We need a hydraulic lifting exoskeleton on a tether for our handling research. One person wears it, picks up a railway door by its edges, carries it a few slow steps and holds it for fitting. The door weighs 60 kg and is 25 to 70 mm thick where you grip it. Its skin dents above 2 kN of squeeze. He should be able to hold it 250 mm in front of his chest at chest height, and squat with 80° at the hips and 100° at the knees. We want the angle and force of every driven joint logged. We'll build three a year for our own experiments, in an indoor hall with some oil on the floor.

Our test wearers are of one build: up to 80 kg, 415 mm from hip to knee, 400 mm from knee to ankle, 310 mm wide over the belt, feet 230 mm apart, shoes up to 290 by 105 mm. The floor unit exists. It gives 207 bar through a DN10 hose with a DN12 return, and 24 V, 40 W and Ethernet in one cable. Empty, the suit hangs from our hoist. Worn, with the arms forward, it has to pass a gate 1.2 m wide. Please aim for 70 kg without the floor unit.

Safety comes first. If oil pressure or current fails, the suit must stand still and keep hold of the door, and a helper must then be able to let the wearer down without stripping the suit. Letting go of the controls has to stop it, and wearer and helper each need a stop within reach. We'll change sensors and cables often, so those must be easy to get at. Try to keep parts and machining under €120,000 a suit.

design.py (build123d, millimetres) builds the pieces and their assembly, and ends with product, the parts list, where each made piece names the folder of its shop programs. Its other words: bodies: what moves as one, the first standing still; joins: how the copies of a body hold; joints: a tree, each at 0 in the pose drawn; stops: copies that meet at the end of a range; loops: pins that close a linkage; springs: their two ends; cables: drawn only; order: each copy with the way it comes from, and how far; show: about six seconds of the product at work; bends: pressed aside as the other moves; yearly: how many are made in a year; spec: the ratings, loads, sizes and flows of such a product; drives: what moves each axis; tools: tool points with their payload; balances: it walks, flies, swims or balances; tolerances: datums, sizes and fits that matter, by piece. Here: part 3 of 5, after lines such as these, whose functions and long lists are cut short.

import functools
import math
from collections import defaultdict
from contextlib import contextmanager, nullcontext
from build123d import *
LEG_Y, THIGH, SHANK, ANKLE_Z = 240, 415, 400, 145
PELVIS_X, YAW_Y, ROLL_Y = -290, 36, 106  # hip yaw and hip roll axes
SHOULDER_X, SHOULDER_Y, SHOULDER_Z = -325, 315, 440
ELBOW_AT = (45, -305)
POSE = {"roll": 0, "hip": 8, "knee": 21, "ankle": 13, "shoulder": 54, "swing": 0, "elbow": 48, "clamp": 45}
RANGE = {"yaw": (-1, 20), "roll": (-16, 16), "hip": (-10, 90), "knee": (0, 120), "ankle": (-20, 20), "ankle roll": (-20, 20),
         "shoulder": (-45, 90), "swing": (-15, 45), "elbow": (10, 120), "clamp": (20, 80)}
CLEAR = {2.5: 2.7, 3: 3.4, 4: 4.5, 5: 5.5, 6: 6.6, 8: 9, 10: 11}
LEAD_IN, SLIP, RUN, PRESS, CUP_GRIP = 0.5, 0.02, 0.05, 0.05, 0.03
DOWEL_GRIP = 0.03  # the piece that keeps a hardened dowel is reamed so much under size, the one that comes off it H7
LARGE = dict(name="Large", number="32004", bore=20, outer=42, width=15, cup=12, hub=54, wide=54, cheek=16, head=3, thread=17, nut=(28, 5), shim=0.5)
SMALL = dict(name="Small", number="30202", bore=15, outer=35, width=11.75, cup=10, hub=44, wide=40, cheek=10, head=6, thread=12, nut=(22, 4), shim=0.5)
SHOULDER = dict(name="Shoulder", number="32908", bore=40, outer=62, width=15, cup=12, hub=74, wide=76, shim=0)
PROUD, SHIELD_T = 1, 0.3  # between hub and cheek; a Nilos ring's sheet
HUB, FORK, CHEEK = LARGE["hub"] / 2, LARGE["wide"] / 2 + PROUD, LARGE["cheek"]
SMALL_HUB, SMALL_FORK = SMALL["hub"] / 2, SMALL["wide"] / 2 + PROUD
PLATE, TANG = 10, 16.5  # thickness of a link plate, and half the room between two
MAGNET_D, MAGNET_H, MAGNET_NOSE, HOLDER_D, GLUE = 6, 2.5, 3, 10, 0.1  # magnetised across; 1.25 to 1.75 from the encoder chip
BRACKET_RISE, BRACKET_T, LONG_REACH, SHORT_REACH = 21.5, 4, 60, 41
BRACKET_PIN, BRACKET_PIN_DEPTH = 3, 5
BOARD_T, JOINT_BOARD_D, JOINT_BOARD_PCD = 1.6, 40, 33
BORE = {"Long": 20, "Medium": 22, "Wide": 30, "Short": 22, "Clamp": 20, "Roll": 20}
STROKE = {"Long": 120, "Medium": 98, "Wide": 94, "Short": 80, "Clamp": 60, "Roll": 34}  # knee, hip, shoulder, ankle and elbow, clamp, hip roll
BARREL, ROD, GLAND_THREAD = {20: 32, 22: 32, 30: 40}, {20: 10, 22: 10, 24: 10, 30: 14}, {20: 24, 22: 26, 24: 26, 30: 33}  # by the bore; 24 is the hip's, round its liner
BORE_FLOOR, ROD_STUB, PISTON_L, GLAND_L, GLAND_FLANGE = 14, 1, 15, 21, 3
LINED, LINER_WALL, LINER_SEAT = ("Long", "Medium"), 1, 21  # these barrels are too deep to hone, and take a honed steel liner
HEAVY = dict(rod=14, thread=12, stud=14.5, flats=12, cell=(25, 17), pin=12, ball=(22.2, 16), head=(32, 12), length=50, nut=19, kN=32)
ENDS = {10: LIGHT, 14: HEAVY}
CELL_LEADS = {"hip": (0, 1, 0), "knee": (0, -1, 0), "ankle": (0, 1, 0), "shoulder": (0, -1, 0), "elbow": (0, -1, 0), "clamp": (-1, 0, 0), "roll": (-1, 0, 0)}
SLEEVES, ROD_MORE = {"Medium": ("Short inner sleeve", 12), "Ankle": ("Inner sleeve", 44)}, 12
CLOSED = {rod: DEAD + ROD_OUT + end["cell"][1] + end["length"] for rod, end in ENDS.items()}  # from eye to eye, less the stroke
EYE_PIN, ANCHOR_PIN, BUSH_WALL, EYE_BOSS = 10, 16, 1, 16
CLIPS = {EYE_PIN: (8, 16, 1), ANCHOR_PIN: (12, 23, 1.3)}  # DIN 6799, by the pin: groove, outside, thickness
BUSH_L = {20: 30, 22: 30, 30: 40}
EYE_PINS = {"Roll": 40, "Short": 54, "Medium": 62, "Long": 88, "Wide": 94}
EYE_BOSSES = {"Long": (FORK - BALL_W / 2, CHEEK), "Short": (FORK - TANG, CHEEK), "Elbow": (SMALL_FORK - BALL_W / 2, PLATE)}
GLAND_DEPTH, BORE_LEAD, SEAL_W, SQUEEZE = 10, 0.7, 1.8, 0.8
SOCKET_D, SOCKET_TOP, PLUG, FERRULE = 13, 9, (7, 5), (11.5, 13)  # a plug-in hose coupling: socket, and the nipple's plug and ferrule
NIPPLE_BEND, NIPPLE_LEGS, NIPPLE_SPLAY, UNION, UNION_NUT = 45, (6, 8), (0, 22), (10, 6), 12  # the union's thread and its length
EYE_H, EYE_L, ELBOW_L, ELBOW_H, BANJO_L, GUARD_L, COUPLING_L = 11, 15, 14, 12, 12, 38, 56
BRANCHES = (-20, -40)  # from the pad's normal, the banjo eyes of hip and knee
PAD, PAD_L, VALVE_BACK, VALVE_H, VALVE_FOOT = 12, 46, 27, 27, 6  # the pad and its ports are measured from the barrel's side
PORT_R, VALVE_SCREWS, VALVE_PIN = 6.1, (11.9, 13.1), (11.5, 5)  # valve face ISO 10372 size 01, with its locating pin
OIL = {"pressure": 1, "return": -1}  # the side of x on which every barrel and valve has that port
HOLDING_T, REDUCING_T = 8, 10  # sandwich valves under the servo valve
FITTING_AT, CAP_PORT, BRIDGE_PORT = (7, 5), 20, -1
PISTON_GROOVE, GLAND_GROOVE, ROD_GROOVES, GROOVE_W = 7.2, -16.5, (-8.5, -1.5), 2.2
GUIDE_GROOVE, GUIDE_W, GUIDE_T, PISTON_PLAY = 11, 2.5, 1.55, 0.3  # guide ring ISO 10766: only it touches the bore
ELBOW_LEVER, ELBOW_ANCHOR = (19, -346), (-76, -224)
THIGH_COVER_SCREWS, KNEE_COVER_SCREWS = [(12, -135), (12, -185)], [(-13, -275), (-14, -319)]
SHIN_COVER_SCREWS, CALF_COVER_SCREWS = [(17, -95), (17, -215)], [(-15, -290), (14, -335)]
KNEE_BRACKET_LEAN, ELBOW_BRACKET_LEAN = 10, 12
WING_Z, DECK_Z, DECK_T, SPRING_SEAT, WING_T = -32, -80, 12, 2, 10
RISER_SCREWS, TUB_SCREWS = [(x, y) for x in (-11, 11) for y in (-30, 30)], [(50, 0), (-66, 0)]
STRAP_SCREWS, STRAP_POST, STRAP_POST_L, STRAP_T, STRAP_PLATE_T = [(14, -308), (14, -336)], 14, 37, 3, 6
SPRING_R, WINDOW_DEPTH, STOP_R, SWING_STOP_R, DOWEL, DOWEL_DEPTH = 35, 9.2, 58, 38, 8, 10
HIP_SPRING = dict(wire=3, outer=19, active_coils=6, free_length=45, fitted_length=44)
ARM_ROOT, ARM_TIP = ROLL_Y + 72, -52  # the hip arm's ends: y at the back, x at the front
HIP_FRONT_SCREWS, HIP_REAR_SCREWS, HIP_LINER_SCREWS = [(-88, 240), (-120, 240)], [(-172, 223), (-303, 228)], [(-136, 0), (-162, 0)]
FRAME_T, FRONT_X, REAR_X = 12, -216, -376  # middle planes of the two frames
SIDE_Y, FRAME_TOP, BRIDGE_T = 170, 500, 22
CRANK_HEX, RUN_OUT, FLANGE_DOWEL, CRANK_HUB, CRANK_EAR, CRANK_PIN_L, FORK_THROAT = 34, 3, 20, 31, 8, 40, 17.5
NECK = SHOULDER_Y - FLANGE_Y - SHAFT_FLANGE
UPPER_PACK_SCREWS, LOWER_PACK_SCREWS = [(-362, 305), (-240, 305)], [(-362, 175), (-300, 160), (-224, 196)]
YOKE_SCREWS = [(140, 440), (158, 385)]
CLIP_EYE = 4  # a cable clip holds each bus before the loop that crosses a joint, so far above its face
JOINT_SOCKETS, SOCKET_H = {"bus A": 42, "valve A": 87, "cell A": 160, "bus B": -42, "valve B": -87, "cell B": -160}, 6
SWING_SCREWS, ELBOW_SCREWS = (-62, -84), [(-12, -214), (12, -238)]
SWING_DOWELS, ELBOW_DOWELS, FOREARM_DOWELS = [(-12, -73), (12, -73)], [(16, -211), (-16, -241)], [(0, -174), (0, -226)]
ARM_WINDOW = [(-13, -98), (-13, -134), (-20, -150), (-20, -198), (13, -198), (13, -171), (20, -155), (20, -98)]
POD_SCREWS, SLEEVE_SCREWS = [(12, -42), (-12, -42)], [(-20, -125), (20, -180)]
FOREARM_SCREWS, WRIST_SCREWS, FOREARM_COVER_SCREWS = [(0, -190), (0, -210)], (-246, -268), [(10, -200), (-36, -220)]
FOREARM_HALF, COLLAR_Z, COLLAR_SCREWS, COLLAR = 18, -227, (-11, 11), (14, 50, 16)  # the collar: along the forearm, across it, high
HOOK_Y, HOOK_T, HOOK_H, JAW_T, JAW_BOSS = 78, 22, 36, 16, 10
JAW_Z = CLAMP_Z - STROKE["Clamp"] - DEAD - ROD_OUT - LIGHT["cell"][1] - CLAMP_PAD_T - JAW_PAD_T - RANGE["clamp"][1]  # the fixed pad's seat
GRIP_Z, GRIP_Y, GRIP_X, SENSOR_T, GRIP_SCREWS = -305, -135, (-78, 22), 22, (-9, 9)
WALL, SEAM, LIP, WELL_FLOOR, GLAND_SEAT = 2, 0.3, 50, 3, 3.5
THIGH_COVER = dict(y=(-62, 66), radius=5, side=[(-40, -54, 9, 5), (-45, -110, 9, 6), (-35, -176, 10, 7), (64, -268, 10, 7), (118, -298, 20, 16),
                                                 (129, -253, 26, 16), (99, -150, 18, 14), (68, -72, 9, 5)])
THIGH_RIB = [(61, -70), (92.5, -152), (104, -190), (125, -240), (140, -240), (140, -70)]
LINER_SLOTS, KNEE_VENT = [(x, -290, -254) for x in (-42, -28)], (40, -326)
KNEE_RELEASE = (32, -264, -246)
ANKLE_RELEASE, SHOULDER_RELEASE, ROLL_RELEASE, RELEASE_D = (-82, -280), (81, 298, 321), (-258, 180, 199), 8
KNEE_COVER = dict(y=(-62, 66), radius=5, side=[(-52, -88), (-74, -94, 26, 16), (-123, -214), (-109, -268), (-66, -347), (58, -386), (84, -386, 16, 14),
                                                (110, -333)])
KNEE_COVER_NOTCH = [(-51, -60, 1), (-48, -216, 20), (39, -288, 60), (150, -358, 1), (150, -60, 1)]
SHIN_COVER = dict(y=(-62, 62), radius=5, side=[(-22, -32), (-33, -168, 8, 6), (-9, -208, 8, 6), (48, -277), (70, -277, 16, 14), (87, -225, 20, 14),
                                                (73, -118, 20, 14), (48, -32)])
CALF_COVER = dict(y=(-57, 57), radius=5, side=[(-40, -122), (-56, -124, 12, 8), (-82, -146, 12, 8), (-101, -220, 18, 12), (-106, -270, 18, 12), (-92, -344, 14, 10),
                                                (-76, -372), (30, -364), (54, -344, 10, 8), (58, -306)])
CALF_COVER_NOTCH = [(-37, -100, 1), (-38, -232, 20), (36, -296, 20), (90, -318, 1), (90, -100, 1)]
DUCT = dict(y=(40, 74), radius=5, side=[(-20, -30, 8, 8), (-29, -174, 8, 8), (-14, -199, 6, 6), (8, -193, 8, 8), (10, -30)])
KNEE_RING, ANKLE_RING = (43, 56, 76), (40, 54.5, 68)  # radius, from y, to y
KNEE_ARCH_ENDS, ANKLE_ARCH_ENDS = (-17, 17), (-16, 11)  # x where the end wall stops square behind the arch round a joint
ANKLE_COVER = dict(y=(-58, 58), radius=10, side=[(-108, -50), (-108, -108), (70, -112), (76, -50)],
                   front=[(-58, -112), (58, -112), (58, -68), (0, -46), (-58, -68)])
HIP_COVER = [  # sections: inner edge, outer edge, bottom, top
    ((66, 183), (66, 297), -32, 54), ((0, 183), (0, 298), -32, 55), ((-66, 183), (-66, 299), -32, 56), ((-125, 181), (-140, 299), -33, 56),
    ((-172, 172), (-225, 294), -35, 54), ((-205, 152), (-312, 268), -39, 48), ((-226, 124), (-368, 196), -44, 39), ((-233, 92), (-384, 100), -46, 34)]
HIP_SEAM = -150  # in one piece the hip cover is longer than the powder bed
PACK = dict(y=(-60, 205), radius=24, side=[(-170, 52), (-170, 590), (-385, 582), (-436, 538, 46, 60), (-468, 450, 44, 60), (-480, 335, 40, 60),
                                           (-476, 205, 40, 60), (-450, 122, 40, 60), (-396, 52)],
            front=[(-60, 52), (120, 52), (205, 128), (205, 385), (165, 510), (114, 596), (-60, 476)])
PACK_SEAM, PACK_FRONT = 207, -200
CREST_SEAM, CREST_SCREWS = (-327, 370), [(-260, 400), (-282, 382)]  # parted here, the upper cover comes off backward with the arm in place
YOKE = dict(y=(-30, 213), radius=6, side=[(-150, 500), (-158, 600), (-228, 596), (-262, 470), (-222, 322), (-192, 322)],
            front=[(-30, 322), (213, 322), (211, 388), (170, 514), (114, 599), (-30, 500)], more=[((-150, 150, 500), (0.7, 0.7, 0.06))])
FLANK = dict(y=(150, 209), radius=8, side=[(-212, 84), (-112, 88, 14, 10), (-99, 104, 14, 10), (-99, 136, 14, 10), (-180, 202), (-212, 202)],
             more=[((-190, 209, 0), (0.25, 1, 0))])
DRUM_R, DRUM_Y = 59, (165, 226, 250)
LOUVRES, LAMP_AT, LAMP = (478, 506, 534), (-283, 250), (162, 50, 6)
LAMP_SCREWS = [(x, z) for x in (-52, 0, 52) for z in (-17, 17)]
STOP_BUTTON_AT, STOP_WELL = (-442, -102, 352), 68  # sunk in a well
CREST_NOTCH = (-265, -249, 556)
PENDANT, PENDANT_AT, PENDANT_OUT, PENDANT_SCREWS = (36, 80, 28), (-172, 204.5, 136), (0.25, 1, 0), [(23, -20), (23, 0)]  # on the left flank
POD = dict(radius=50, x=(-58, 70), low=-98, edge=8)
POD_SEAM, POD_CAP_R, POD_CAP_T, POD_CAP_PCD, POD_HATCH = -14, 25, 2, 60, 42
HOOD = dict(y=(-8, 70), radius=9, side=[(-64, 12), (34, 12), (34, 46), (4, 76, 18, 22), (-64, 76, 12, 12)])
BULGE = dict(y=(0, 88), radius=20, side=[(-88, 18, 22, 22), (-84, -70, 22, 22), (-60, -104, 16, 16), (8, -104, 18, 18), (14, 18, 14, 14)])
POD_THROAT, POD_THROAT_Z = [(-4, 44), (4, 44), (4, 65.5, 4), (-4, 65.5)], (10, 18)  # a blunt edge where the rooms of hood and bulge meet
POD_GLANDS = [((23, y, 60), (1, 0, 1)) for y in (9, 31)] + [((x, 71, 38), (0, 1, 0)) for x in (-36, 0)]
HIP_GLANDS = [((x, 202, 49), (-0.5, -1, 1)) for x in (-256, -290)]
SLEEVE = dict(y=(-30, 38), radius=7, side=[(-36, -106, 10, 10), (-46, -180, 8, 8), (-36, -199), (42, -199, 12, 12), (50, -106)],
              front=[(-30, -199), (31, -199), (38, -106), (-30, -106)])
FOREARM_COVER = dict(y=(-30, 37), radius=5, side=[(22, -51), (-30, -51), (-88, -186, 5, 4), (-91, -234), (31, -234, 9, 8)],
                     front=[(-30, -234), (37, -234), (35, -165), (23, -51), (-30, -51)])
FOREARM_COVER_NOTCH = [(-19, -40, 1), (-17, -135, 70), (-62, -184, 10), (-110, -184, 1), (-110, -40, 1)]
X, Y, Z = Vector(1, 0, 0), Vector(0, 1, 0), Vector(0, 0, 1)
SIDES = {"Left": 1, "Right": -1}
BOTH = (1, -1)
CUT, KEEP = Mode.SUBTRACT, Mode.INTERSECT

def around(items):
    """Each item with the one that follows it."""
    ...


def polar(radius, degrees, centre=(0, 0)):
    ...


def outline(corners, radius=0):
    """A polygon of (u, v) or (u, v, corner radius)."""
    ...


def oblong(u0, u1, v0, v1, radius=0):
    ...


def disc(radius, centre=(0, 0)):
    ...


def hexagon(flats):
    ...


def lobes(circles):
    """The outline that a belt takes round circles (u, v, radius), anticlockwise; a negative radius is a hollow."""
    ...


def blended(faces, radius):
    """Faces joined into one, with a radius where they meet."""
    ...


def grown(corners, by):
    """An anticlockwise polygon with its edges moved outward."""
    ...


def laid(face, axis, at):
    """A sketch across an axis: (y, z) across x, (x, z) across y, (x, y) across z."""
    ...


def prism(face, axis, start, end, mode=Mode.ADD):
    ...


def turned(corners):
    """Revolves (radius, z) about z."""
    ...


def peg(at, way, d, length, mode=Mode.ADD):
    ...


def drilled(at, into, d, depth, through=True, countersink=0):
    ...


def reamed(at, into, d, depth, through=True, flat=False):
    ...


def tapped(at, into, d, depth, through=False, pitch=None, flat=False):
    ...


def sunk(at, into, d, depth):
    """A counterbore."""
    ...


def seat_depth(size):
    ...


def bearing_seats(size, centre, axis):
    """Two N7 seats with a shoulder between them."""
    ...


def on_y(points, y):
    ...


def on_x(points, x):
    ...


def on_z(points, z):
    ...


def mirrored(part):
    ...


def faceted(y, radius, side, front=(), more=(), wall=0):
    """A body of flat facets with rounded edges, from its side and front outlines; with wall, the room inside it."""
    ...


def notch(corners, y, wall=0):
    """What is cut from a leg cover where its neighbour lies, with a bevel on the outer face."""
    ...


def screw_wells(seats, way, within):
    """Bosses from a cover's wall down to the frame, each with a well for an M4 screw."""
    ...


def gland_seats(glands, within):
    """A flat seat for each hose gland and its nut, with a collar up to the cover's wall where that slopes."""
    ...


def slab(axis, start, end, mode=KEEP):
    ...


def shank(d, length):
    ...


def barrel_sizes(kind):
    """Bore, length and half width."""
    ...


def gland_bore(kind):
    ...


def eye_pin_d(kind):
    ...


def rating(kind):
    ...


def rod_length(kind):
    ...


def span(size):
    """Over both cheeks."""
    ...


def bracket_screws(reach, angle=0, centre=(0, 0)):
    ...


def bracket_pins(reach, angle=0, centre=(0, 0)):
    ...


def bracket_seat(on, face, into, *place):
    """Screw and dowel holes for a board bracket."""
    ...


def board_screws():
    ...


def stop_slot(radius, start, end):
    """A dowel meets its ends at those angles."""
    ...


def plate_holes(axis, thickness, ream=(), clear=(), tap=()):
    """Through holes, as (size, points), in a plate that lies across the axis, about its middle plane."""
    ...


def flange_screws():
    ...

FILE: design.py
def make_crank_pin():
    r = HEAVY["pin"] / 2 - SLIP
    with BuildPart() as pin:
        turned([*shank(10, CRANK_PIN_L + 16), (5, -CRANK_PIN_L), (r, -CRANK_PIN_L), (r, 0), (9, 0), (9, 8.5), (8.5, 9), (0, 9)])
        prism(hexagon(6), "z", 4, 9, CUT)
    return pin.part


def make_shoulder_block():
    with BuildPart() as block:
        prism(outline([(-NECK, -HUB), (HUB, -HUB, HUB), (HUB, HUB, HUB), (-NECK, HUB)]), "x", -HUB, HUB)
        bearing_seats(LARGE, (0, 0, 0), X)
        reamed((-HUB, -SWING_STOP_R, 0), X, DOWEL - DOWEL_GRIP, DOWEL_DEPTH, through=False)
        bracket_seat(on_x, HUB, -X, 180)
        sunk((0, -NECK, 0), Y, 20, NECK - HUB)  # lightens the neck
        for s in BOTH:
            reamed((0, -NECK, s * FLANGE_DOWEL), Y, DOWEL - DOWEL_GRIP, DOWEL_DEPTH, through=False)
        for at in on_y(flange_screws(), -NECK):
            tapped(at, Y, 8, 17)
    return block.part


def make_swing_cheek(stop=True):
    """The rear one carries the swing's stop; the front one leaves that room to the joint board's bracket."""
    start, end = 180 - RANGE["swing"][1], 180 - RANGE["swing"][0]
    lobe = [(*polar(SWING_STOP_R, a), 9) for a in (start, (start + end) / 2, end) if stop]
    with BuildPart() as cheek:
        prism(lobes([(0, 0, HUB), *lobe, (-15, -88, 6), (15, -88, 6)]), "x", -CHEEK / 2, CHEEK / 2)
        if stop:
            prism(stop_slot(SWING_STOP_R, start, end), "x", -CHEEK, CHEEK, CUT)
        plate_holes("x", CHEEK, ream=[(LARGE["bore"], [(0, 0)]), (DOWEL, SWING_DOWELS)], clear=[(8, [(0, z) for z in SWING_SCREWS])], tap=[(4, POD_SCREWS)])
    return cheek.part


def make_upper_arm():
    with BuildPart() as arm:
        prism(oblong(-FORK, FORK, -250, -48, 3) - outline(ARM_WINDOW, 9), "y", -SMALL_FORK, SMALL_FORK)
        for s in BOTH:
            for z in SWING_SCREWS:
                tapped((s * FORK, 0, z), X * -s, 8, 17)
            for at in on_y(SLEEVE_SCREWS, s * SMALL_FORK):
                tapped(at, Y * -s, 4, 11)
        plate_holes("x", 2 * FORK, ream=[(DOWEL - DOWEL_GRIP, SWING_DOWELS)])
        plate_holes("y", 2 * SMALL_FORK, ream=[(DOWEL - DOWEL_GRIP, ELBOW_DOWELS)], tap=[(8, ELBOW_SCREWS)])
    return arm.part


def make_elbow_cheek():
    with BuildPart() as cheek:
        prism(lobes([(-18, -211, 10), (-18, -245, 10), (*ELBOW_LEVER, 14), (*ELBOW_AT, SMALL_HUB), (18, -211, 10)]), "y", -PLATE / 2, PLATE / 2)
        prism(disc(11, (17, -274)), "y", -PLATE, PLATE, CUT)
        plate_holes("y", PLATE, ream=[(SMALL["bore"], [ELBOW_AT]), (EYE_BOSS, [ELBOW_LEVER]), (DOWEL, ELBOW_DOWELS)], clear=[(8, ELBOW_SCREWS)])
    return cheek.part


def make_forearm():
    with BuildPart() as arm:
        prism(blended([disc(SMALL_HUB), oblong(-FOREARM_HALF, FOREARM_HALF, WRIST_SCREWS[0] + 11, 0, 3)], 20), "y", -TANG, TANG)
        prism(disc(SMALL_HUB), "y", -SMALL["wide"] / 2, SMALL["wide"] / 2)
        prism(oblong(-11, 11, -162, -58, 10), "y", -TANG, TANG, CUT)
        prism(disc(20, (-35, -35)), "y", -TANG, TANG, CUT)  # the rod end lies here when the arm is straight
        prism(oblong(-30, 1 - SMALL_HUB, -15, 15), "y", -SMALL_FORK, SMALL_FORK, CUT)  # and passes here when it is bent
        bearing_seats(SMALL, (0, 0, 0), Y)
        plate_holes("y", 2 * TANG, ream=[(DOWEL - DOWEL_GRIP, FOREARM_DOWELS)], tap=[(8, FOREARM_SCREWS)])
        for s in BOTH:
            bracket_seat(on_y, s * TANG, Y * -s, ELBOW_BRACKET_LEAN - 90)
        for y in COLLAR_SCREWS:
            tapped((FOREARM_HALF, y, COLLAR_Z), -X, 3, 8)
    return arm.part


def make_wrist_plate():
    with BuildPart() as plate:
        prism(lobes([(8, -175, 10), (-8, -175, 10), (-33, -192, -15), (*ELBOW_ANCHOR, 13), (-9, -268, 9), (9, -268, 9)]), "y", -PLATE / 2, PLATE / 2)
        plate_holes("y", PLATE, ream=[(EYE_PIN, [ELBOW_ANCHOR]), (DOWEL, FOREARM_DOWELS)],
                    clear=[(8, FOREARM_SCREWS + [(0, z) for z in WRIST_SCREWS])], tap=[(4, FOREARM_COVER_SCREWS)])
    return plate.part


def make_wrist_collar():
    """It ends the forearm's cover, and holds down the clamp's leads."""
    length, wide, high = COLLAR
    half = [(4.5, 6, 3.2), (4.5, 0, 0), (wide / 2, 0, 1), (wide / 2, high, 10)]
    with BuildPart() as collar:
        prism(outline(half + [(-y, z, r) for y, z, r in half[::-1]]), "x", -length / 2, length / 2)
        for y in COLLAR_SCREWS:
            drilled((0, y, high), -Z, CLEAR[3], high)
            sunk((0, y, high), -Z, 6.5, 3)
    return collar.part


def make_hook():
    root, inner, jaw = TANG + PLATE, HOOK_Y - HOOK_T, JAW_Z - JAW_BOSS
    with BuildPart() as hook:
        prism(outline([(root, -236), (root, -278), (inner, -292, 14), (inner, jaw, 9), (-20, jaw, 2), (-20, jaw - JAW_T, 4), (HOOK_Y, jaw - JAW_T, 10),
                       (HOOK_Y, -262, 20), (54, -236, 6)]), "x", -HOOK_H / 2, HOOK_H / 2)
        for z in WRIST_SCREWS:
            tapped((0, root, z), Y, 8, 18)
        drilled((0, 0, jaw - JAW_T), Z, CLEAR[8], JAW_T)
    return hook.part


def make_grip_frame():
    """y = 0 lies on the force sensor."""
    (low, high), tip = GRIP_X, GRIP_Y + TANG + PLATE + SENSOR_T
    with BuildPart() as frame:
        prism(outline([(low - PLATE, 0, 12), (low - PLATE, tip - 12, 3), (low, tip - 12), (low, -PLATE, 7), (high, -PLATE, 7), (high, tip - 12), (high + PLATE, tip - 12, 3),
                       (high + PLATE, 0, 12)]), "z", -9, 9)
        for x in GRIP_SCREWS:
            drilled((x, 0, 0), -Y, CLEAR[5], PLATE)
        drilled((low - PLATE, tip, 0), X, CLEAR[6], PLATE)
        drilled((high + PLATE, tip, 0), -X, CLEAR[6], PLATE)
    return frame.part


# ---------------------------------------------------------------- Covers

def key_slot(u, low, high, width=RELEASE_D):
    return lobes([(u, low, width / 2), (u, high, width / 2)])


@functools.cache
def thigh_shell():
    with BuildPart() as shell:
        add(faceted(**THIGH_COVER))
        rib = Solid.extrude(laid(outline(THIGH_RIB), "y", -45), Y * 15)  # stiffens the strip beside the window
        add(faceted(**THIGH_COVER, wall=WALL) - rib, mode=CUT)
        prism(outline([(-60, -40), (-60, -300), (98, -300), (100, -250), (57.5, -80), (57.5, -40)]), "y", -LIP - 1, LIP + 3, CUT)
        prism(outline([(58, -40), (58, -80), (82, -182), (130, -182), (130, -40)]), "y", -30, 70, CUT)  # window over the hip valve
        prism(oblong(40, 80, -170, -40), "y", -30, LIP + 7, CUT)
        prism(disc(73), "y", -70, 70, CUT)
        prism(key_slot(*KNEE_RELEASE, 5), "x", 110, 140, CUT)
    return shell.part


@functools.cache
def knee_shell():
    with BuildPart() as shell:
        add(faceted(**KNEE_COVER) - notch(KNEE_COVER_NOTCH, KNEE_COVER["y"][1]))
        add(faceted(**KNEE_COVER, wall=WALL) - notch(KNEE_COVER_NOTCH, KNEE_COVER["y"][1], WALL), mode=CUT)
        prism(outline([(-62, -102), (-62, -300), (56, -312), (56, -102)]), "y", -LIP - 1, LIP + 1, CUT)
        prism(outline([(-140, -222), (-140, -420), (44, -420), (44, -340), (-40, -300), (-90, -222)]), "y", -58.5, 60, CUT)  # the calf folds in here
        prism(outline([(-120, -222), (-120, -244), (-116, -244), (-106.5, -222)]), "y", 59, 64, CUT)  # a land where the bevel runs out
        prism(disc(54, (0, -THIGH)), "y", -70, 70, CUT)
        for at in on_y(STRAP_SCREWS, KNEE_COVER["y"][0]):
            peg(at, Y, STRAP_POST + 1, 11, CUT)
        for x, low, high in LINER_SLOTS:
            prism(oblong(x - 2, x + 2, low, high, 1.5), "y", -70, -LIP - 5, CUT)
        prism(disc(2, KNEE_VENT), "x", 90, 120, CUT)
    return shell.part


def bezel(radius, y0, y1, z):
    """The ring round a joint board; the leads pass under its lip."""
    section = outline([(radius - 5, y0), (radius, y0), (radius, y1, 7), (radius - 10, y1, 2), (radius - 12, y0 + 6), (radius - 5, y0 + 6)])
    revolve(Pos(0, 0, z) * section, Axis((0, 0, z), Y))


@functools.cache
def shin_shell():
    with BuildPart() as shell:
        add(faceted(**SHIN_COVER))
        add(faceted(**DUCT).split(Plane.XZ.offset(-58), Keep.BOTTOM))
        add(faceted(**SHIN_COVER, wall=WALL), mode=CUT)
        add(faceted(**DUCT, wall=WALL), mode=CUT)
        prism(outline([(-60, -10), (-60, -290), (42, -290), (34, -10)]), "y", -LIP - 1, LIP + 3, CUT)
        prism(disc(36), "y", -70, 80, CUT)
        prism(oblong(*KNEE_ARCH_ENDS, -40, -28), "y", SHIN_COVER["y"][0] + WALL, SHIN_COVER["y"][1] - WALL, CUT)
        bezel(*KNEE_RING, 0)
        for x, z, *_ in SHIN_COVER["side"][5:7]:  # nicks on the creases
            prism(disc(4, (x + 3, z)), "y", 8, 60, CUT)
    return shell.part


@functools.cache
def calf_shell():
    with BuildPart() as shell:
        add(faceted(**CALF_COVER) - notch(CALF_COVER_NOTCH, CALF_COVER["y"][1]))
        add(faceted(**CALF_COVER, wall=WALL) - notch(CALF_COVER_NOTCH, CALF_COVER["y"][1], WALL), mode=CUT)
        prism(outline([(-52, -100), (-52, -300), (43, -311), (43, -100)]), "y", -LIP - 1, LIP + 1, CUT)
        prism(outline([(-91, -390), (43, -390), (43, -348), (-84, -348), (-84, -356), (-91, -360)]), "y", -LIP - 1, LIP + 1, CUT)
        prism(oblong(-24, 24, -312, -248, 4), "x", -130, -85, CUT)  # the ankle valve looks out here
        prism(disc(RELEASE_D / 2, ANKLE_RELEASE), "y", 0, 70, CUT)
        prism(disc(ANKLE_RING[0] - 4, (0, -SHANK)), "y", -70, 70, CUT)
        prism(oblong(*ANKLE_ARCH_ENDS, -372, -358), "y", CALF_COVER["y"][0] + WALL, CALF_COVER["y"][1] - WALL, CUT)
        bezel(*ANKLE_RING, -SHANK)
    return shell.part


def leg_cover(shell, body, screws, seat):
    with BuildPart() as cover:
        add(shell)
        slab("y", -LIP, 100)
        screw_wells(on_y(screws, seat), Y, faceted(**body, wall=1))
    return cover.part


def leg_liner(shell, body, screws, seat):
    with BuildPart() as liner:
        add(shell)
        slab("y", -100, -LIP - SEAM)
        screw_wells(on_y(screws, -seat), -Y, faceted(**body, wall=1))
    return liner.part


def make_ankle_cover():
    with BuildPart() as cover:
        add(faceted(**ANKLE_COVER))
        add(faceted(**ANKLE_COVER, wall=WALL), mode=CUT)
        prism(oblong(-82, 66, -49, 49, 8), "z", DECK_Z, 0, CUT)
        prism(oblong(-28, 28, -41, 41, 8), "z", -ANKLE_Z, DECK_Z, CUT)  # for the riser and the load cells' leads
        screw_wells(on_z(TUB_SCREWS, DECK_Z - DECK_T), -Z, faceted(**ANKLE_COVER, wall=1))
    return cover.part


@functools.cache
def hip_body(wall=0):
    wires = []
    for inner, outer, low, high in HIP_COVER:
        across = Vector(*outer) - Vector(*inner)
        section = outline(grown([(0, low, 7), (across.length - 3, low, 9), (across.length + 2, high - 22, 40), (across.length - 6, high, 11), (0, high, 7)], -wall))
        wires.append((Plane(Vector(*inner), x_dir=across, z_dir=across.cross(Z)) * section).outer_wire())
    return Solid.make_loft(wires)


def hip_parting(gap):
    """All that lies on the wearer's side of the seam."""
    seam = [Vector(*i) + (Vector(*o) - Vector(*i)).normalized() * (9 + gap) for i, o, *_ in HIP_COVER]
    corners = [seam[-1], Vector(seam[-1].X, 0), Vector(90, 0), Vector(90, seam[0].Y), seam[0]]
    return Face(Wire([Edge.make_spline(seam), *(Edge.make_line(a, b) for a, b in zip(corners, corners[1:]))]))


@functools.cache
def hip_shell():
    with BuildPart() as room:
        add(hip_body(WALL))
        prism(outline([(-500, -60), (30, -60), (61.5, -12, 20), (61.5, 70), (-500, 70)]), "y", 0, 400, KEEP)
    with BuildPart() as shell:
        add(hip_body())
        prism(outline([(-500, -60), (33, -60), (64, -13, 22), (64, 70), (-500, 70)]), "y", ROLL_Y, 400, KEEP)
        add(room.part, mode=CUT)
        prism(disc(82, (PELVIS_X, YAW_Y)), "z", -70, 70, CUT)
        prism(outline([(PELVIS_X - 51, 0), (-200, 0), (-200, 146), (PELVIS_X + 51, 146, 3), (PELVIS_X + 51, ARM_ROOT + 4, 6), (PELVIS_X - 51, ARM_ROOT + 4, 6)]),
              "z", HUB, 70, CUT)  # the roll cylinder rises here
        prism(oblong(12, 80, LEG_Y - 29, LEG_Y + 29, 8), "z", -70, 70, CUT)  # slot for the rod and the hoses
        prism(oblong(-42, 80, -70, 12), "y", LEG_Y - 46, LEG_Y + 70, CUT)
        prism(lobes([(0, 0, 30), (-4, -50, 38)]), "y", LEG_Y, 320, CUT)  # arch round the joint board
        screw_wells(on_z(HIP_FRONT_SCREWS + HIP_REAR_SCREWS, HUB), Z, hip_body(1))
        screw_wells(on_y(HIP_LINER_SCREWS, LEG_Y - FORK), -Y, hip_body(1))
        gland_seats(HIP_GLANDS, hip_body(1))
    return shell.part


def hip_liner_room(gap):
    with BuildPart() as room:
        prism(hip_parting(gap), "z", -80, 80)
        for at in on_y(HIP_LINER_SCREWS, LEG_Y - FORK + 1):
            peg(at, -Y, 16, 60)
    return room.part


@functools.cache
def hip_cover():
    return hip_shell() - hip_liner_room(2 * SEAM)


@functools.cache
def make_left_hip_front():
    with BuildPart() as cover:
        add(hip_cover())
        slab("x", HIP_SEAM + SEAM, 100)
        prism(outline([(HIP_SEAM, 150), (80, 150), (80, LEG_Y - 40), (0, LEG_Y - 40), (0, LEG_Y + 52), (HIP_SEAM, LEG_Y + 52)]), "z", -60, 12, CUT)
    return cover.part


@functools.cache
def make_left_hip_rear():
    with BuildPart() as cover:
        add(hip_cover())
        slab("x", -500, HIP_SEAM)
    return cover.part


@functools.cache
def make_left_hip_liner():
    with BuildPart() as liner:
        add(hip_shell())
        add(hip_liner_room(0), mode=KEEP)
    return liner.part

def pack_side(z):
    """y of the backpack's sloping side."""
    (y0, z0), (y1, z1), (y2, z2) = PACK["front"][3:6]
    return y0 + (y1 - y0) * (z - z0) / (z1 - z0) if z < z1 else y1 + (y2 - y1) * (z - z1) / (z2 - z1)


@functools.cache
def pack_shell():
    with BuildPart() as shell:
        add(faceted(**PACK))
        add(faceted(**PACK, wall=WALL), mode=CUT)
        prism(oblong(-600, PACK_FRONT, SEAM, 300), "z", 0, 700, KEEP)
    return shell.part


@functools.cache
def upper_pack_shell():
    drum = (SHOULDER_X, SHOULDER_Z)
    with BuildPart() as cover:
        add(pack_shell())
        slab("z", PACK_SEAM + 1, 700)
        for k, z in enumerate(LOUVRES):
            y, rear = pack_side(z), -322 - 22 * k
            add(prism(oblong(rear - WALL, -268, z - WALL, z + 22), "y", y - 10 - WALL, y + 5, Mode.PRIVATE) & faceted(**PACK, wall=1))
            prism(oblong(rear, -271, z, z + 30, 3), "y", y - 10, y + 9, CUT)
            if k == 0:  # its vent is open up to the next shelf
                prism(oblong(rear, -271, z + 22, LOUVRES[1] - WALL), "y", y - 10 - WALL, y, CUT)
        add(prism(disc(DRUM_R, drum), "y", DRUM_Y[0], DRUM_Y[1], Mode.PRIVATE) - faceted(**PACK, wall=1.5))
        prism(disc(DRUM_R - WALL, drum), "y", DRUM_Y[0] - 8, DRUM_Y[1], CUT)
        prism(oblong(-432, -190, -10, 42, 9), "z", 490, 700, CUT)  # slot for the hoist eye and the arm hoses
        prism(key_slot(*SHOULDER_RELEASE), "x", -500, -440, CUT)
        prism(oblong(*CREST_NOTCH, 700, 4), "y", 100, 200, CUT)
        add(faceted(**YOKE, wall=-1), mode=CUT)
    return cover.part


@functools.cache
def make_left_pack_crest():
    with BuildPart() as crest:
        add(upper_pack_shell())
        prism(oblong(CREST_SEAM[0] + SEAM, 0, CREST_SEAM[1] + SEAM, 700), "y", 0, 300, KEEP)
        screw_wells(on_y(CREST_SCREWS, SIDE_Y + PLATE), Y, faceted(**PACK, wall=1))
    return crest.part


@functools.cache
def make_left_upper_pack_cover():
    with BuildPart() as cover:
        add(upper_pack_shell())
        prism(oblong(CREST_SEAM[0], 0, CREST_SEAM[1], 700), "y", 0, 300, CUT)
        screw_wells(on_y(UPPER_PACK_SCREWS, SIDE_Y + PLATE), Y, faceted(**PACK, wall=1))
        for x, z in LAMP_SCREWS:
            at = (LAMP_AT[0] + x, PACK["y"][1], LAMP_AT[1] + z)
            peg(at, -Y, 8, 9)
            peg(at, -Y, 2.3, 9, CUT)
        peg((LAMP_AT[0], PACK["y"][1], LAMP_AT[1]), -Y, 8, 5, CUT)  # the lamp's lead
    return cover.part


@functools.cache
def lower_pack_cover():
    with BuildPart() as flank:
        add(faceted(**FLANK))
        add(faceted(**FLANK, wall=WALL), mode=CUT)
        prism(outline([(-230, 140), (-70, 140), (-70, 164), (-230, 202)]), "z", 0, 300, CUT)
    with BuildPart() as cover:
        add(pack_shell())
        slab("z", 0, PACK_SEAM)
        prism(oblong(-434, -190, -10, 104, 9), "z", 0, 112, CUT)  # pelvis and tether
        prism(oblong(-360, -190, 0, 150, 9), "z", 0, 90, CUT)  # the roll cylinder swings here
        prism(oblong(-480, -400, -10, 60, 9), "z", 0, 134, CUT)  # a hand reaches the couplings
        prism(outline([(-392, 92), (-216, 40), (-216, 187), (-268, 187), (-268, 137), (-392, 128)], 6), "y", 100, 220, CUT)  # window over the hip
        prism(oblong(-280, -236, PACK_SEAM - 4, PACK_SEAM), "y", PACK["y"][1] - 7, PACK["y"][1] - 1)  # a rib bridges the key's slot
        prism(key_slot(*ROLL_RELEASE), "y", 190, 220, CUT)
        add(flank.part)
        screw_wells(on_y(LOWER_PACK_SCREWS, SIDE_Y + PLATE), Y, faceted(**PACK, wall=1))
    return cover.part


def pendant_seat():
    return Plane(PENDANT_AT, x_dir=Vector(PENDANT_OUT).cross(Z), z_dir=PENDANT_OUT)


def make_left_lower_pack_cover():
    seat = pendant_seat()
    with BuildPart() as cover:
        add(lower_pack_cover())
        for x, z in PENDANT_SCREWS:
            peg(seat.from_local_coords((x, -z, -1)), -seat.z_dir, 8, 8)
            peg(seat.from_local_coords((x, -z, 1)), -seat.z_dir, 2.3, 11, CUT)
    return cover.part


@functools.cache
def make_left_yoke():
    with BuildPart() as yoke:
        add(faceted(**YOKE))
        add(faceted(**YOKE, wall=WALL), mode=CUT)
        slab("y", SEAM, 300)
        prism(outline([(-20, 300), (172, 300), (117, 433, 60), (102, 488, 24), (-20, 488)]), "x", -300, -100, CUT)  # arch round the back pad
        prism(outline([(-20, 300), (186, 300), (186, 425), (120, 512), (-20, 512)]), "x", -300, FRONT_X + FRAME_T / 2 + 6, CUT)
        prism(oblong(-20, 42, 514, 640, 4), "x", -300, -100, CUT)
        screw_wells(on_x(YOKE_SCREWS, FRONT_X + FRAME_T / 2), X, faceted(**YOKE, wall=1))
    return yoke.part


def make_shoulder_drum():
    """The ring between backpack and pod; z runs out along the shoulder's axis."""
    length, hole_r = DRUM_Y[2] - DRUM_Y[1], SHOULDER["hub"] / 2 + 7
    with BuildPart() as drum:
        turned([(DRUM_R - 5, -5), (DRUM_R - WALL - 0.15, -5), (DRUM_R - WALL - 0.15, 0), (DRUM_R - 1.5, 0), (DRUM_R - 1.5, 3), (DRUM_R, 3), (DRUM_R - 1, length, 7),
                (hole_r, length), (hole_r, length - WALL), (DRUM_R - 5, length - WALL, 4)])
    return drum.part


def pod_cap_screws():
    return [polar(POD_CAP_PCD / 2, 90 + 120 * k) for k in range(3)]


def make_pod_cap():
    """The round lid over the swing's joint board."""
    with BuildPart() as cap:
        turned([(0, 0), (POD_CAP_R, 0), (POD_CAP_R, POD_CAP_T), (23, 3.5), (21, 3.5), (20, POD_CAP_T), (18, POD_CAP_T), (16, 4, 2), (0, 4)])
        for x, y in pod_cap_screws():
            prism(lobes([(x, y, 4), (0.7 * x, 0.7 * y, 4)]), "z", 0, POD_CAP_T)
            peg((x, y, 0), Z, CLEAR[3], POD_CAP_T, CUT)
    return cap.part


def pod_core(wall):
    r = POD["radius"] - wall
    with BuildPart() as core:
        prism(lobes([(0, 0, r), (-36, POD["low"] + 12, 12 - wall), (36, POD["low"] + 12, 12 - wall)]), "x", POD["x"][0] + wall, POD["x"][1] - wall)
        fillet(core.edges().filter_by(Plane.YZ), POD["edge"] - wall)
    return core.part


@functools.cache
def pod_shell():
    face = POD["x"][1]
    with BuildPart() as shell:
        add([pod_core(0), faceted(**HOOD), faceted(**BULGE)])
        for room in (pod_core(WALL), faceted(**HOOD, wall=WALL), faceted(**BULGE, wall=WALL)):
            add(room, mode=CUT)
        prism(outline(POD_THROAT), "z", *POD_THROAT_Z, CUT)
        peg((face, 0, 0), -X, POD_HATCH, WALL, CUT)
        for at in on_x(pod_cap_screws(), face):
            peg(at, -X, 8, 8)
            peg(at, -X, 2.3, 8, CUT)
        prism(outline([(0, 0), (-7, 40), (-7, 50), (-9, 60), (-70, 60), (-70, -72), (-30, -72)]), "x", -46, 56, CUT)  # the shoulder block swings in here, with its board
        prism(oblong(-FORK - 3, FORK + 3, -SMALL_FORK - 7, SMALL_FORK + 4, 3), "z", -110, -80, CUT)
        for s in BOTH:
            screw_wells(on_x(POD_SCREWS, s * (FORK + CHEEK)), X * s, pod_core(1) + faceted(**BULGE, wall=1))
        gland_seats(POD_GLANDS, faceted(**HOOD, wall=1))
    return shell.part


@functools.cache
def make_left_pod_front():
    with BuildPart() as half:
        add(pod_shell())
        slab("x", POD_SEAM, 100)
    return half.part


@functools.cache
def make_left_pod_rear():
    with BuildPart() as half:
        add(pod_shell())
        slab("x", -120, POD_SEAM - SEAM)
    return half.part


@functools.cache
def make_left_sleeve():
    """The left half of either upper arm's cover."""
    with BuildPart() as half:
        add(faceted(**SLEEVE))
        add(faceted(**SLEEVE, wall=WALL), mode=CUT)
        slab("y", SEAM, 100)
        prism(oblong(-FORK - 1, FORK + 1, -30, SMALL_FORK + 1), "z", -220, -90, CUT)
        prism(oblong(-8, 8, -220, -135, 7), "x", 20, 70, CUT)
        prism(oblong(16, FORK, 0, SMALL_FORK + 7, 3), "z", -120, -90, CUT)  # for the arm's bus
        screw_wells(on_y(SLEEVE_SCREWS, SMALL_FORK), Y, faceted(**SLEEVE, wall=1))
    return half.part


@functools.cache
def make_left_forearm_cover():
    """The left half of either forearm's cover."""
    with BuildPart() as half:
        add(faceted(**FOREARM_COVER))
        add(faceted(**FOREARM_COVER, wall=WALL), mode=CUT)
        slab("y", 3, 100)
        prism(outline(FOREARM_COVER_NOTCH), "y", 0, 60, CUT)
        prism(oblong(-30, 18.5, 0, TANG + 0.5), "z", -60, -40, CUT)
        prism(oblong(-100, 19, 0, TANG + PLATE + 1), "z", -240, -180, CUT)
        prism(oblong(0, 40, 0, COLLAR[1] / 2 + SEAM), "z", -240, COLLAR_Z + COLLAR[0] / 2 + SEAM, CUT)
        screw_wells(on_y(FOREARM_COVER_SCREWS, TANG + PLATE), Y, faceted(**FOREARM_COVER, wall=1))
    return half.part


@functools.cache
def make_left_thigh_cover():
    return leg_cover(thigh_shell(), THIGH_COVER, THIGH_COVER_SCREWS, TANG + PLATE)


@functools.cache
def make_left_thigh_liner():
    return leg_liner(thigh_shell(), THIGH_COVER, THIGH_COVER_SCREWS, TANG + PLATE)


@functools.cache
def make_left_knee_cover():
    return leg_cover(knee_shell(), KNEE_COVER, KNEE_COVER_SCREWS, TANG + PLATE)


@functools.cache
def make_left_knee_liner():
    return leg_liner(knee_shell(), KNEE_COVER, KNEE_COVER_SCREWS, TANG + PLATE)


@functools.cache
def make_left_shin_cover():
    return leg_cover(shin_shell(), SHIN_COVER, SHIN_COVER_SCREWS, FORK + CHEEK)


@functools.cache
def make_left_shin_liner():
    return leg_liner(shin_shell(), SHIN_COVER, SHIN_COVER_SCREWS, FORK + CHEEK)


@functools.cache
def make_left_calf_cover():
    return leg_cover(calf_shell(), CALF_COVER, CALF_COVER_SCREWS, FORK + CHEEK)


@functools.cache
def make_left_calf_liner():
    return leg_liner(calf_shell(), CALF_COVER, CALF_COVER_SCREWS, FORK + CHEEK)


def make_right_thigh_cover():
    return mirrored(make_left_thigh_cover())


def make_right_thigh_liner():
    return mirrored(make_left_thigh_liner())


def make_right_knee_cover():
    return mirrored(make_left_knee_cover())


def make_right_knee_liner():
    return mirrored(make_left_knee_liner())


def make_right_shin_cover():
    return mirrored(make_left_shin_cover())


def make_right_shin_liner():
    return mirrored(make_left_shin_liner())


def make_right_calf_cover():
    return mirrored(make_left_calf_cover())


def make_right_calf_liner():
    return mirrored(make_left_calf_liner())


def make_right_hip_front():
    return mirrored(make_left_hip_front())


def make_right_hip_rear():
    return mirrored(make_left_hip_rear())


def make_right_hip_liner():
    return mirrored(make_left_hip_liner())


def make_right_lower_pack_cover():
    return mirrored(lower_pack_cover())


def make_right_yoke():
    return mirrored(make_left_yoke())


def make_right_pod_front():
    return mirrored(make_left_pod_front())


def make_right_pod_rear():
    return mirrored(make_left_pod_rear())


def make_right_sleeve():
    return mirrored(make_left_sleeve())


def make_right_pack_crest():
    return mirrored(make_left_pack_crest())


def make_right_forearm_cover():
    return mirrored(make_left_forearm_cover())


def make_right_upper_pack_cover():
    with BuildPart() as cover:
        add(make_left_upper_pack_cover().mirror(Plane.XZ))
        add(peg(Vector(STOP_BUTTON_AT) + X * 5, -X, STOP_WELL + 2 * WALL, 60, Mode.PRIVATE) & faceted(**PACK, wall=1).mirror(Plane.XZ))
        peg(STOP_BUTTON_AT, -X, STOP_WELL, 60, CUT)
        peg(STOP_BUTTON_AT, X, 22.3, 8, CUT)  # IEC 60947-5-1 panel hole of the stop button
    return cover.part


# ---------------------------------------------------------------- Putting it together

places, bodies = defaultdict(list), defaultdict(list, torso=[])
benches = [[]]  # the order of assembly, and of the groups that are being built aside
joins, joints, stops, loops, springs, bends, drives, tool_points, cables = [], [], [], [], [], [], [], [], []
links, strokes, ports = {}, {}, {}  # strokes: from a joint's angle to its rod's travel; ports: where hoses and leads end


class Link:
    """A frame on a moving body. On the right side, points and directions are mirrored."""

    def __init__(self, body, frame, side=1, name=None):
        self.body, self.frame, self.side, self.cheeks = body, frame, side, {}
        links[name or body] = self

    def local(self, v):
        x, y, z = Vector(v)
        return Vector(x, self.side * y, z)

    def point(self, p):
        return (self.frame * Pos(self.local(p))).position

    def way(self, v):
        return (self.point(v) - self.point((0, 0, 0))).normalized()

    def put(self, piece, *points, z=Z, x=None, way=None, travel=60, join=None, together=False):
        """One step: a copy at each point, its own z and x as given, coming from `way`, or else from its z."""
        z = Vector(z).normalized()
        copies = []
        for p in points or [(0, 0, 0)]:
            places[piece].append(self.frame * Plane(self.local(p), x_dir=self.local(x or (Y if abs(z.X) > 0.1 else X)), z_dir=self.local(z)).location)
            copies.append(latest(piece))
        bodies[self.body] += copies
        joins.extend([copy, *join] for copy in copies if join)
        if together:
            benches[-1][-1]["put"] += copies
        else:
            benches[-1].append({"put": copies[:], "from": self.way(way or z), "travel": travel})
        return copies[0] if len(copies) == 1 else copies

    def port(self, name, at, way):
        ports[name] = self.body, self.point(at), self.way(Vector(way).normalized())

    @contextmanager
    def group(self, name, way, travel):
        benches.append([])
        yield
        steps = benches.pop()
        benches[-1] += [{"group": name, "steps": steps}, {"put": ["@" + name], "from": self.way(way), "travel": travel}]

    def hinge(self, side, joint, body, at, axis, turn=(0, 0, 0), **more):
        """The next link. The axis is given for the left side; on the right the joint moves as its mirror image."""
        name = f"{side.lower()} {joint}"
        joints.append({"name": name, "type": "hinge", "on": self.body, "moves": f"{side.lower()} {body}", "at": self.point(at), "axis": self.way(axis) * self.side,
                       "range": [end - POSE.get(joint, 0) for end in RANGE[joint]], **more})
        return Link(f"{side.lower()} {body}", self.frame * Pos(self.local(at)) * Rot(*turn), self.side)


def latest(piece):
    return f"{piece}-{len(places[piece])}"


def fit_bearings(hub, fork, housing, size, axis, centre=(0, 0, 0), fork_centre=(0, 0, 0)):
    for s in BOTH:
        at = axis * s * (size["wide"] / 2 - seat_depth(size))
        hub.put(f"{size['name']} bearing cup", Vector(centre) + at, z=axis * s, travel=20, join=(housing, "press"))
        fork.put(f"{size['name']} bearing cone", Vector(fork_centre) + at, z=axis * s, together=True)
        fork.put(f"{size['name']} bearing shield", Vector(fork_centre) + at, z=axis * s, travel=10)
        if s > 0:
            fork.put(f"{size['name']} cone spacer", Vector(fork_centre) + at, z=-axis, travel=size["wide"])


def fit_dowels(link, d, length, points, axis, middle):
    """Pressed into the middle piece of a fork, they stand out into its cheeks."""
    link.put(f"Dowel {d}x{length}", *(Vector(p) - axis * length / 2 for p in points), z=axis, travel=length + 5, join=(middle, "press"))


def fit_pivot(fork, size, axis, cheek, gap, centre=(0, 0, 0)):
    """gap: the side from which the shims slide in."""
    inside = size["wide"] / 2 + PROUD
    fork.put(f"{size['name']} shim", *(Vector(centre) + axis * at for at in (-inside, inside - size["shim"])), z=axis, way=gap, travel=45)
    pin = fork.put(f"{size['name']} pivot pin", Vector(centre) + axis * span(size) / 2, z=axis, travel=span(size) + 10, join=(cheek, "press"))
    fork.put(f"{size['name']} lock nut", Vector(centre) - axis * span(size) / 2, z=-axis, travel=10)
    return pin


def fit_encoder(joint, hub, fork, pin, size, centre, reach, angle, seat, link, axis=Y):
    """Magnet on the pin; bracket on the hub's link, whose face lies at seat; board on the bracket."""
    tip, name = span(size) / 2 + size["head"] + MAGNET_NOSE, f"{hub.body.split()[0]} {joint} board"
    along, = (on_x if axis.X else on_y)([polar(1, angle)], 0)
    holder = fork.put("Magnet holder", axis * (tip - MAGNET_NOSE), z=axis, travel=10, join=(pin, "glue"))
    fork.put("Magnet", axis * (tip - MAGNET_H), z=axis, travel=10, join=(holder, "glue"))
    frame = hub.frame * Plane(hub.local(Vector(centre) + axis * seat), x_dir=hub.local(along), z_dir=hub.local(axis)).location
    on, top = Link(hub.body, frame, name=name), BRACKET_RISE + BRACKET_T
    fit_dowels(on, BRACKET_PIN, 2 * BRACKET_PIN_DEPTH, on_z(bracket_pins(reach), 0), Z, link)
    on.put("Long board bracket" if reach == LONG_REACH else "Short board bracket")
    on.put("Button screw M3x35", *on_z(bracket_screws(reach), top))
    on.put("Joint board", (0, 0, top))
    on.put("Button screw M2.5x5", *on_z(board_screws(), top + BOARD_T))
    for socket, turn in JOINT_SOCKETS.items():
        way = Vector(*polar(1, turn * hub.side))
        on.port(f"{name} {socket}", way * (JOINT_BOARD_D / 2 - 1) + Z * (top + BOARD_T + 2), way)


def fit_eye_pin(link, kind, at, axis=Y, way=Z, path=()):
    """at: the middle of its grip, as (x, z) or as a point; way: where its clip comes from; path: from before its hole to the outside."""
    grip, middle = EYE_PINS[kind], Vector(*on_y([at], 0)) if isinstance(at, tuple) else at
    link.put(f"{kind} eye pin", middle + axis * grip / 2, z=axis, travel=grip + 6)
    if path:
        by_path(link, [axis * (grip + 6), *path])
    link.put(f"E clip {CLIPS[eye_pin_d(kind)][0]}", middle - axis * (grip / 2 + 0.07), z=-axis, x=-way, way=way, travel=20)


def fit_clip(link, name, at, out, along, on):
    link.put("Cable clip", at, z=out, x=along, travel=10, join=(on, "glue"))
    link.port(f"{link.body.split()[0]} {name} clip", Vector(at) + out * CLIP_EYE, -Vector(along))


def fit_cheek(link, name, piece, y, bosses):
    """A cheek, with its eye bosses pressed in first."""
    s = math.copysign(1, y)
    with link.group(f"{link.body} {name} {'outer' if s > 0 else 'inner'}", Y * s, 50):
        cheek = link.cheeks[s] = link.put(piece, (0, y, 0))
        for kind, (x, z) in bosses:
            link.put(f"{kind} eye boss", (x, y - s * EYE_BOSSES[kind][1] / 2, z), z=Y * -s, join=(cheek, "press"))


def fit_hose_end(link, name, at, out, rise=0, toward=None):
    """toward: where a bent nipple leans."""
    mouth = at + out * (rise + SOCKET_TOP)
    link.put("Banjo union" if toward else "Banjo socket" if rise else "Port socket", at, z=out, travel=25)
    link.put("Bent nipple" if toward else "Hose nipple", mouth, z=out, x=toward, travel=10)
    if toward:
        lean = out.rotate(Axis((0, 0, 0), out.cross(toward)), NIPPLE_BEND)
        mouth, out = mouth + out * NIPPLE_LEGS[0] + lean * NIPPLE_LEGS[1], lean
    link.port(name, mouth + out * FERRULE[1], out)


def build_cylinder(base, barrel, rod, kind, out, travel):
    """Barrel and rod have the barrel's frame; the rod stands so far out. Gives the load cell's outer face."""
    name, joint, side = rod.body.removesuffix(" rod"), rod.body.split()[1], SIDES[rod.body.split()[0].title()]
    stem = "Ankle" if joint == "ankle" else kind
    (bore, length, half), foot = barrel_sizes(kind), BORE_FLOOR + ROD_STUB + out - ROD_MORE * (stem in SLEEVES)
    tip, valve, body, (cell_d, cell_l) = foot + rod_length(stem), length - VALVE_BACK, BARREL[bore] / 2, ENDS[ROD[bore]]["cell"]
    case = barrel.put(f"{kind} barrel")
    if kind in LINED:
        barrel.put(f"{kind} cylinder liner", Z * LINER_SEAT, travel=length, join=(case, "press"))
    if kind != "Clamp":
        eye = X if kind == "Short" else Y
        barrel.put(f"Eye bush {BUSH_L[bore]}", eye * -BUSH_L[bore] / 2, z=eye, join=(case, "press"))
    with barrel.group(rod.body + " set", Z, length):
        piston = rod.put(f"Piston {bore}", Z * foot)
        rod.put(f"Piston seal {bore}", Z * (foot + PISTON_GROOVE + (GROOVE_W - SEAL_W) / 2), travel=12)
        rod.put(f"Guide ring {bore}", Z * (foot + GUIDE_GROOVE + RUN / 2))
        benches[-1][-1] = {"put": benches[-1][-1]["put"], "in_place": "wound"}
        shaft = rod.put(f"{stem} rod", Z * foot)
        if stem in SLEEVES:
            rod.put(SLEEVES[stem][0], Z * (foot + PISTON_L), travel=length, join=(shaft, "glue"))
    with barrel.group(barrel.body + " gland", Z, out + 45):
        gland = barrel.put(f"Gland {gland_bore(kind)}", Z * length)
        for seal, z, way in zip(("Rod seal", "Wiper"), ROD_GROOVES, (-Z, Z)):
            barrel.put(f"{seal} {ROD[bore]}", Z * (length + z + (GROOVE_W - SEAL_W) / 2), way=way, travel=20)
        barrel.put(f"Gland O ring {gland_bore(kind)}", Z * (length + GLAND_GROOVE + GROOVE_W / 2), way=-Z, travel=10)
    rod.put(f"Load cell {ROD[bore]}", Z * tip)
    lead = base.way(CELL_LEADS[joint])
    ports[name + " cell"] = rod.body, rod.point(Z * (tip + cell_l / 2)) + lead * cell_d / 2, lead
    seat = body + PAD
    for piece, high in [("Holding valve", HOLDING_T)] + [("Reducing valve", REDUCING_T)] * (kind == "Clamp"):
        barrel.put(piece, (0, seat, valve), z=Y)
        seat += high
    barrel.put("Servo valve", (0, seat, valve), z=Y)
    barrel.put("Cap screw M3x30" if kind == "Clamp" else "Cap screw M3x20",
               *((u * VALVE_SCREWS[0], seat + VALVE_FOOT, valve + v * VALVE_SCREWS[1]) for u in BOTH for v in BOTH), z=Y)
    ends = [Vector(half, body + BRIDGE_PORT, valve - PORT_R), Vector(half, 0, CAP_PORT)]
    for a, b in around(ends):
        barrel.put("Banjo", a, z=X, x=b - a)
    along = (ends[1] - ends[0]).normalized()
    cables.append({"d": 4, "finish": "steel", "through": [[barrel.body, barrel.point(end + X * 3.5 + along * s * BANJO_L), barrel.way(along)] for end, s in zip(ends, BOTH)]})
    for oil, s in list(OIL.items())[::side]:
        at = Vector(s * FITTING_AT[0], body + FITTING_AT[1], length)
        if joint in ("ankle", "clamp"):
            barrel.put("Hose elbow", at, x=X * s)
            barrel.port(f"{name} {oil}", at + (s * ELBOW_L, 0, ELBOW_H / 2), X * s)
        elif joint in ("shoulder", "roll"):
            fit_hose_end(barrel, f"{name} {oil}", at, Z)
        else:
            branch = X * s if joint == "elbow" else Vector(*polar(1, 90 - side * BRANCHES[s != side]))
            barrel.put("Banjo eye", at, x=branch)
            barrel.port(f"{name} {oil} branch", at + branch * EYE_L + Z * EYE_H / 2, branch)
            rearward = Vector(*polar(1, 90 - side * (90 + NIPPLE_SPLAY[s != side]))) if joint == "knee" else None
            fit_hose_end(barrel, f"{name} {oil}", at, Z, EYE_H, rearward)
    barrel.port(name + " valve", (0, seat + VALVE_H - 7, valve - 12), -Z)
    slide = name if kind == "Clamp" else name + " stroke"
    joints.append({"name": slide, "type": "slide", "on": barrel.body, "moves": rod.body, "at": barrel.point(Z * length), "axis": barrel.way(Z), "range": travel})
    drives.append({"joint": slide, "by": [case, piston], **rating(kind)})
    if kind == "Clamp":
        stops.extend({"joint": slide, "at": end, "between": pair} for end, pair in zip(travel, ([shaft, case], [piston, gland])))
    return tip + cell_l


def fit_cylinder(side, joint, kind, base, anchor, moved, lever, pad, way, y=0, axis=Y):
    """Between an anchor on one link and a lever on the other; pad: where its valve looks."""
    name, size = f"{side.lower()} {joint}", ROD[BORE[kind]]
    hinge = next(j for j in joints if j["name"] == name)
    a, b, sense = base.point((anchor[0], y, anchor[1])), moved.point(lever), 1 if hinge["moves"] == moved.body else -1
    along, reach = (b - a).normalized(), (b - a).length
    strokes[name] = lambda angle: ((b - hinge["at"]).rotate(Axis(a, hinge["axis"]), sense * (angle - POSE[joint])) + hinge["at"] - a).length - reach
    frame = Plane(a, x_dir=base.way(pad).cross(along), z_dir=along).location
    barrel, rod, ball = Link(name + " barrel", frame), Link(name + " rod", frame), Link(moved.body, frame, name=name + " ball")
    # The linkage swings a barrel by a few degrees, and its eye has no stop at this range's ends
    joints.append({"name": name + " eye", "type": "hinge", "on": base.body, "moves": barrel.body, "at": a, "axis": base.way(axis), "range": [-20, 20]})
    loops.append({"between": [rod.body, moved.body], "at": b, "axis": base.way(axis), **({"type": "ball"} if kind == "Roll" else {})})
    with base.group(name + " cylinder", way, 120):
        build_cylinder(base, barrel, rod, kind, reach - CLOSED[size] - STROKE[kind], sorted(map(strokes[name], RANGE[joint])))
        across = Y if kind in ("Short", "Roll") else X
        rod.put(f"Rod end {size}", Z * reach, x=across)
        ball.put(f"Rod end ball {size}", Z * reach, x=across, together=True)


def fit_spring(piece, spring, fixed, moving, start, axis, way):
    """start and axis are given on the fixed link."""
    copy = fixed.put(piece, start, z=axis, way=way, travel=30)
    ends = [fixed.point(start), fixed.point(Vector(start) + axis * spring["fitted_length"])]
    springs.append({"copy": copy, "from": [fixed.body, ends[0]], "to": [moving.body, ends[1]], **({"window": True} if spring is HIP_SPRING else {})})


def end_stops(side, joint, *copies):
    stops.extend({"joint": f"{side.lower()} {joint}", "at": end - POSE.get(joint, 0), "between": copies} for end in RANGE[joint])


def by_path(link, moves):
    """The last step's way, from its seat outward."""
    benches[-1][-1] = {"put": benches[-1][-1]["put"], "path": [link.way(move) * move.length for move in moves]}


def fit_cover(link, piece, seats, way, path=(), travel=130, glands=(), mouth=None):
    """glands: their names and seats; they go into the cover first, their nuts through its mouth."""
    with link.group(piece.lower() + " with glands", way, travel) if glands else nullcontext():
        cover = link.put(piece, way=way, travel=travel)
        for name, (at, out) in reversed(glands):
            at, out = Vector(at), Vector(out).normalized()
            link.put("Hose gland", at, z=out, travel=25)
            link.put("Gland nut", at - out * GLAND_SEAT, z=-out, travel=12)
            if mouth:
                by_path(link, [out * -30, Vector(mouth)])
            link.port(name.format("outside"), at + out * GUARD_L, out)
            link.port(name.format("inside"), at - out * 7, -out)
    if path:
        by_path(link, path)
    link.put("Button screw M4x12", *(Vector(seat) + way * WELL_FLOOR for seat in seats), z=way)
    return cover


def numbered(name, glands):
    return [(f"{name.lower()} {{}} {k}", gland) for k, gland in enumerate(glands, 1)]
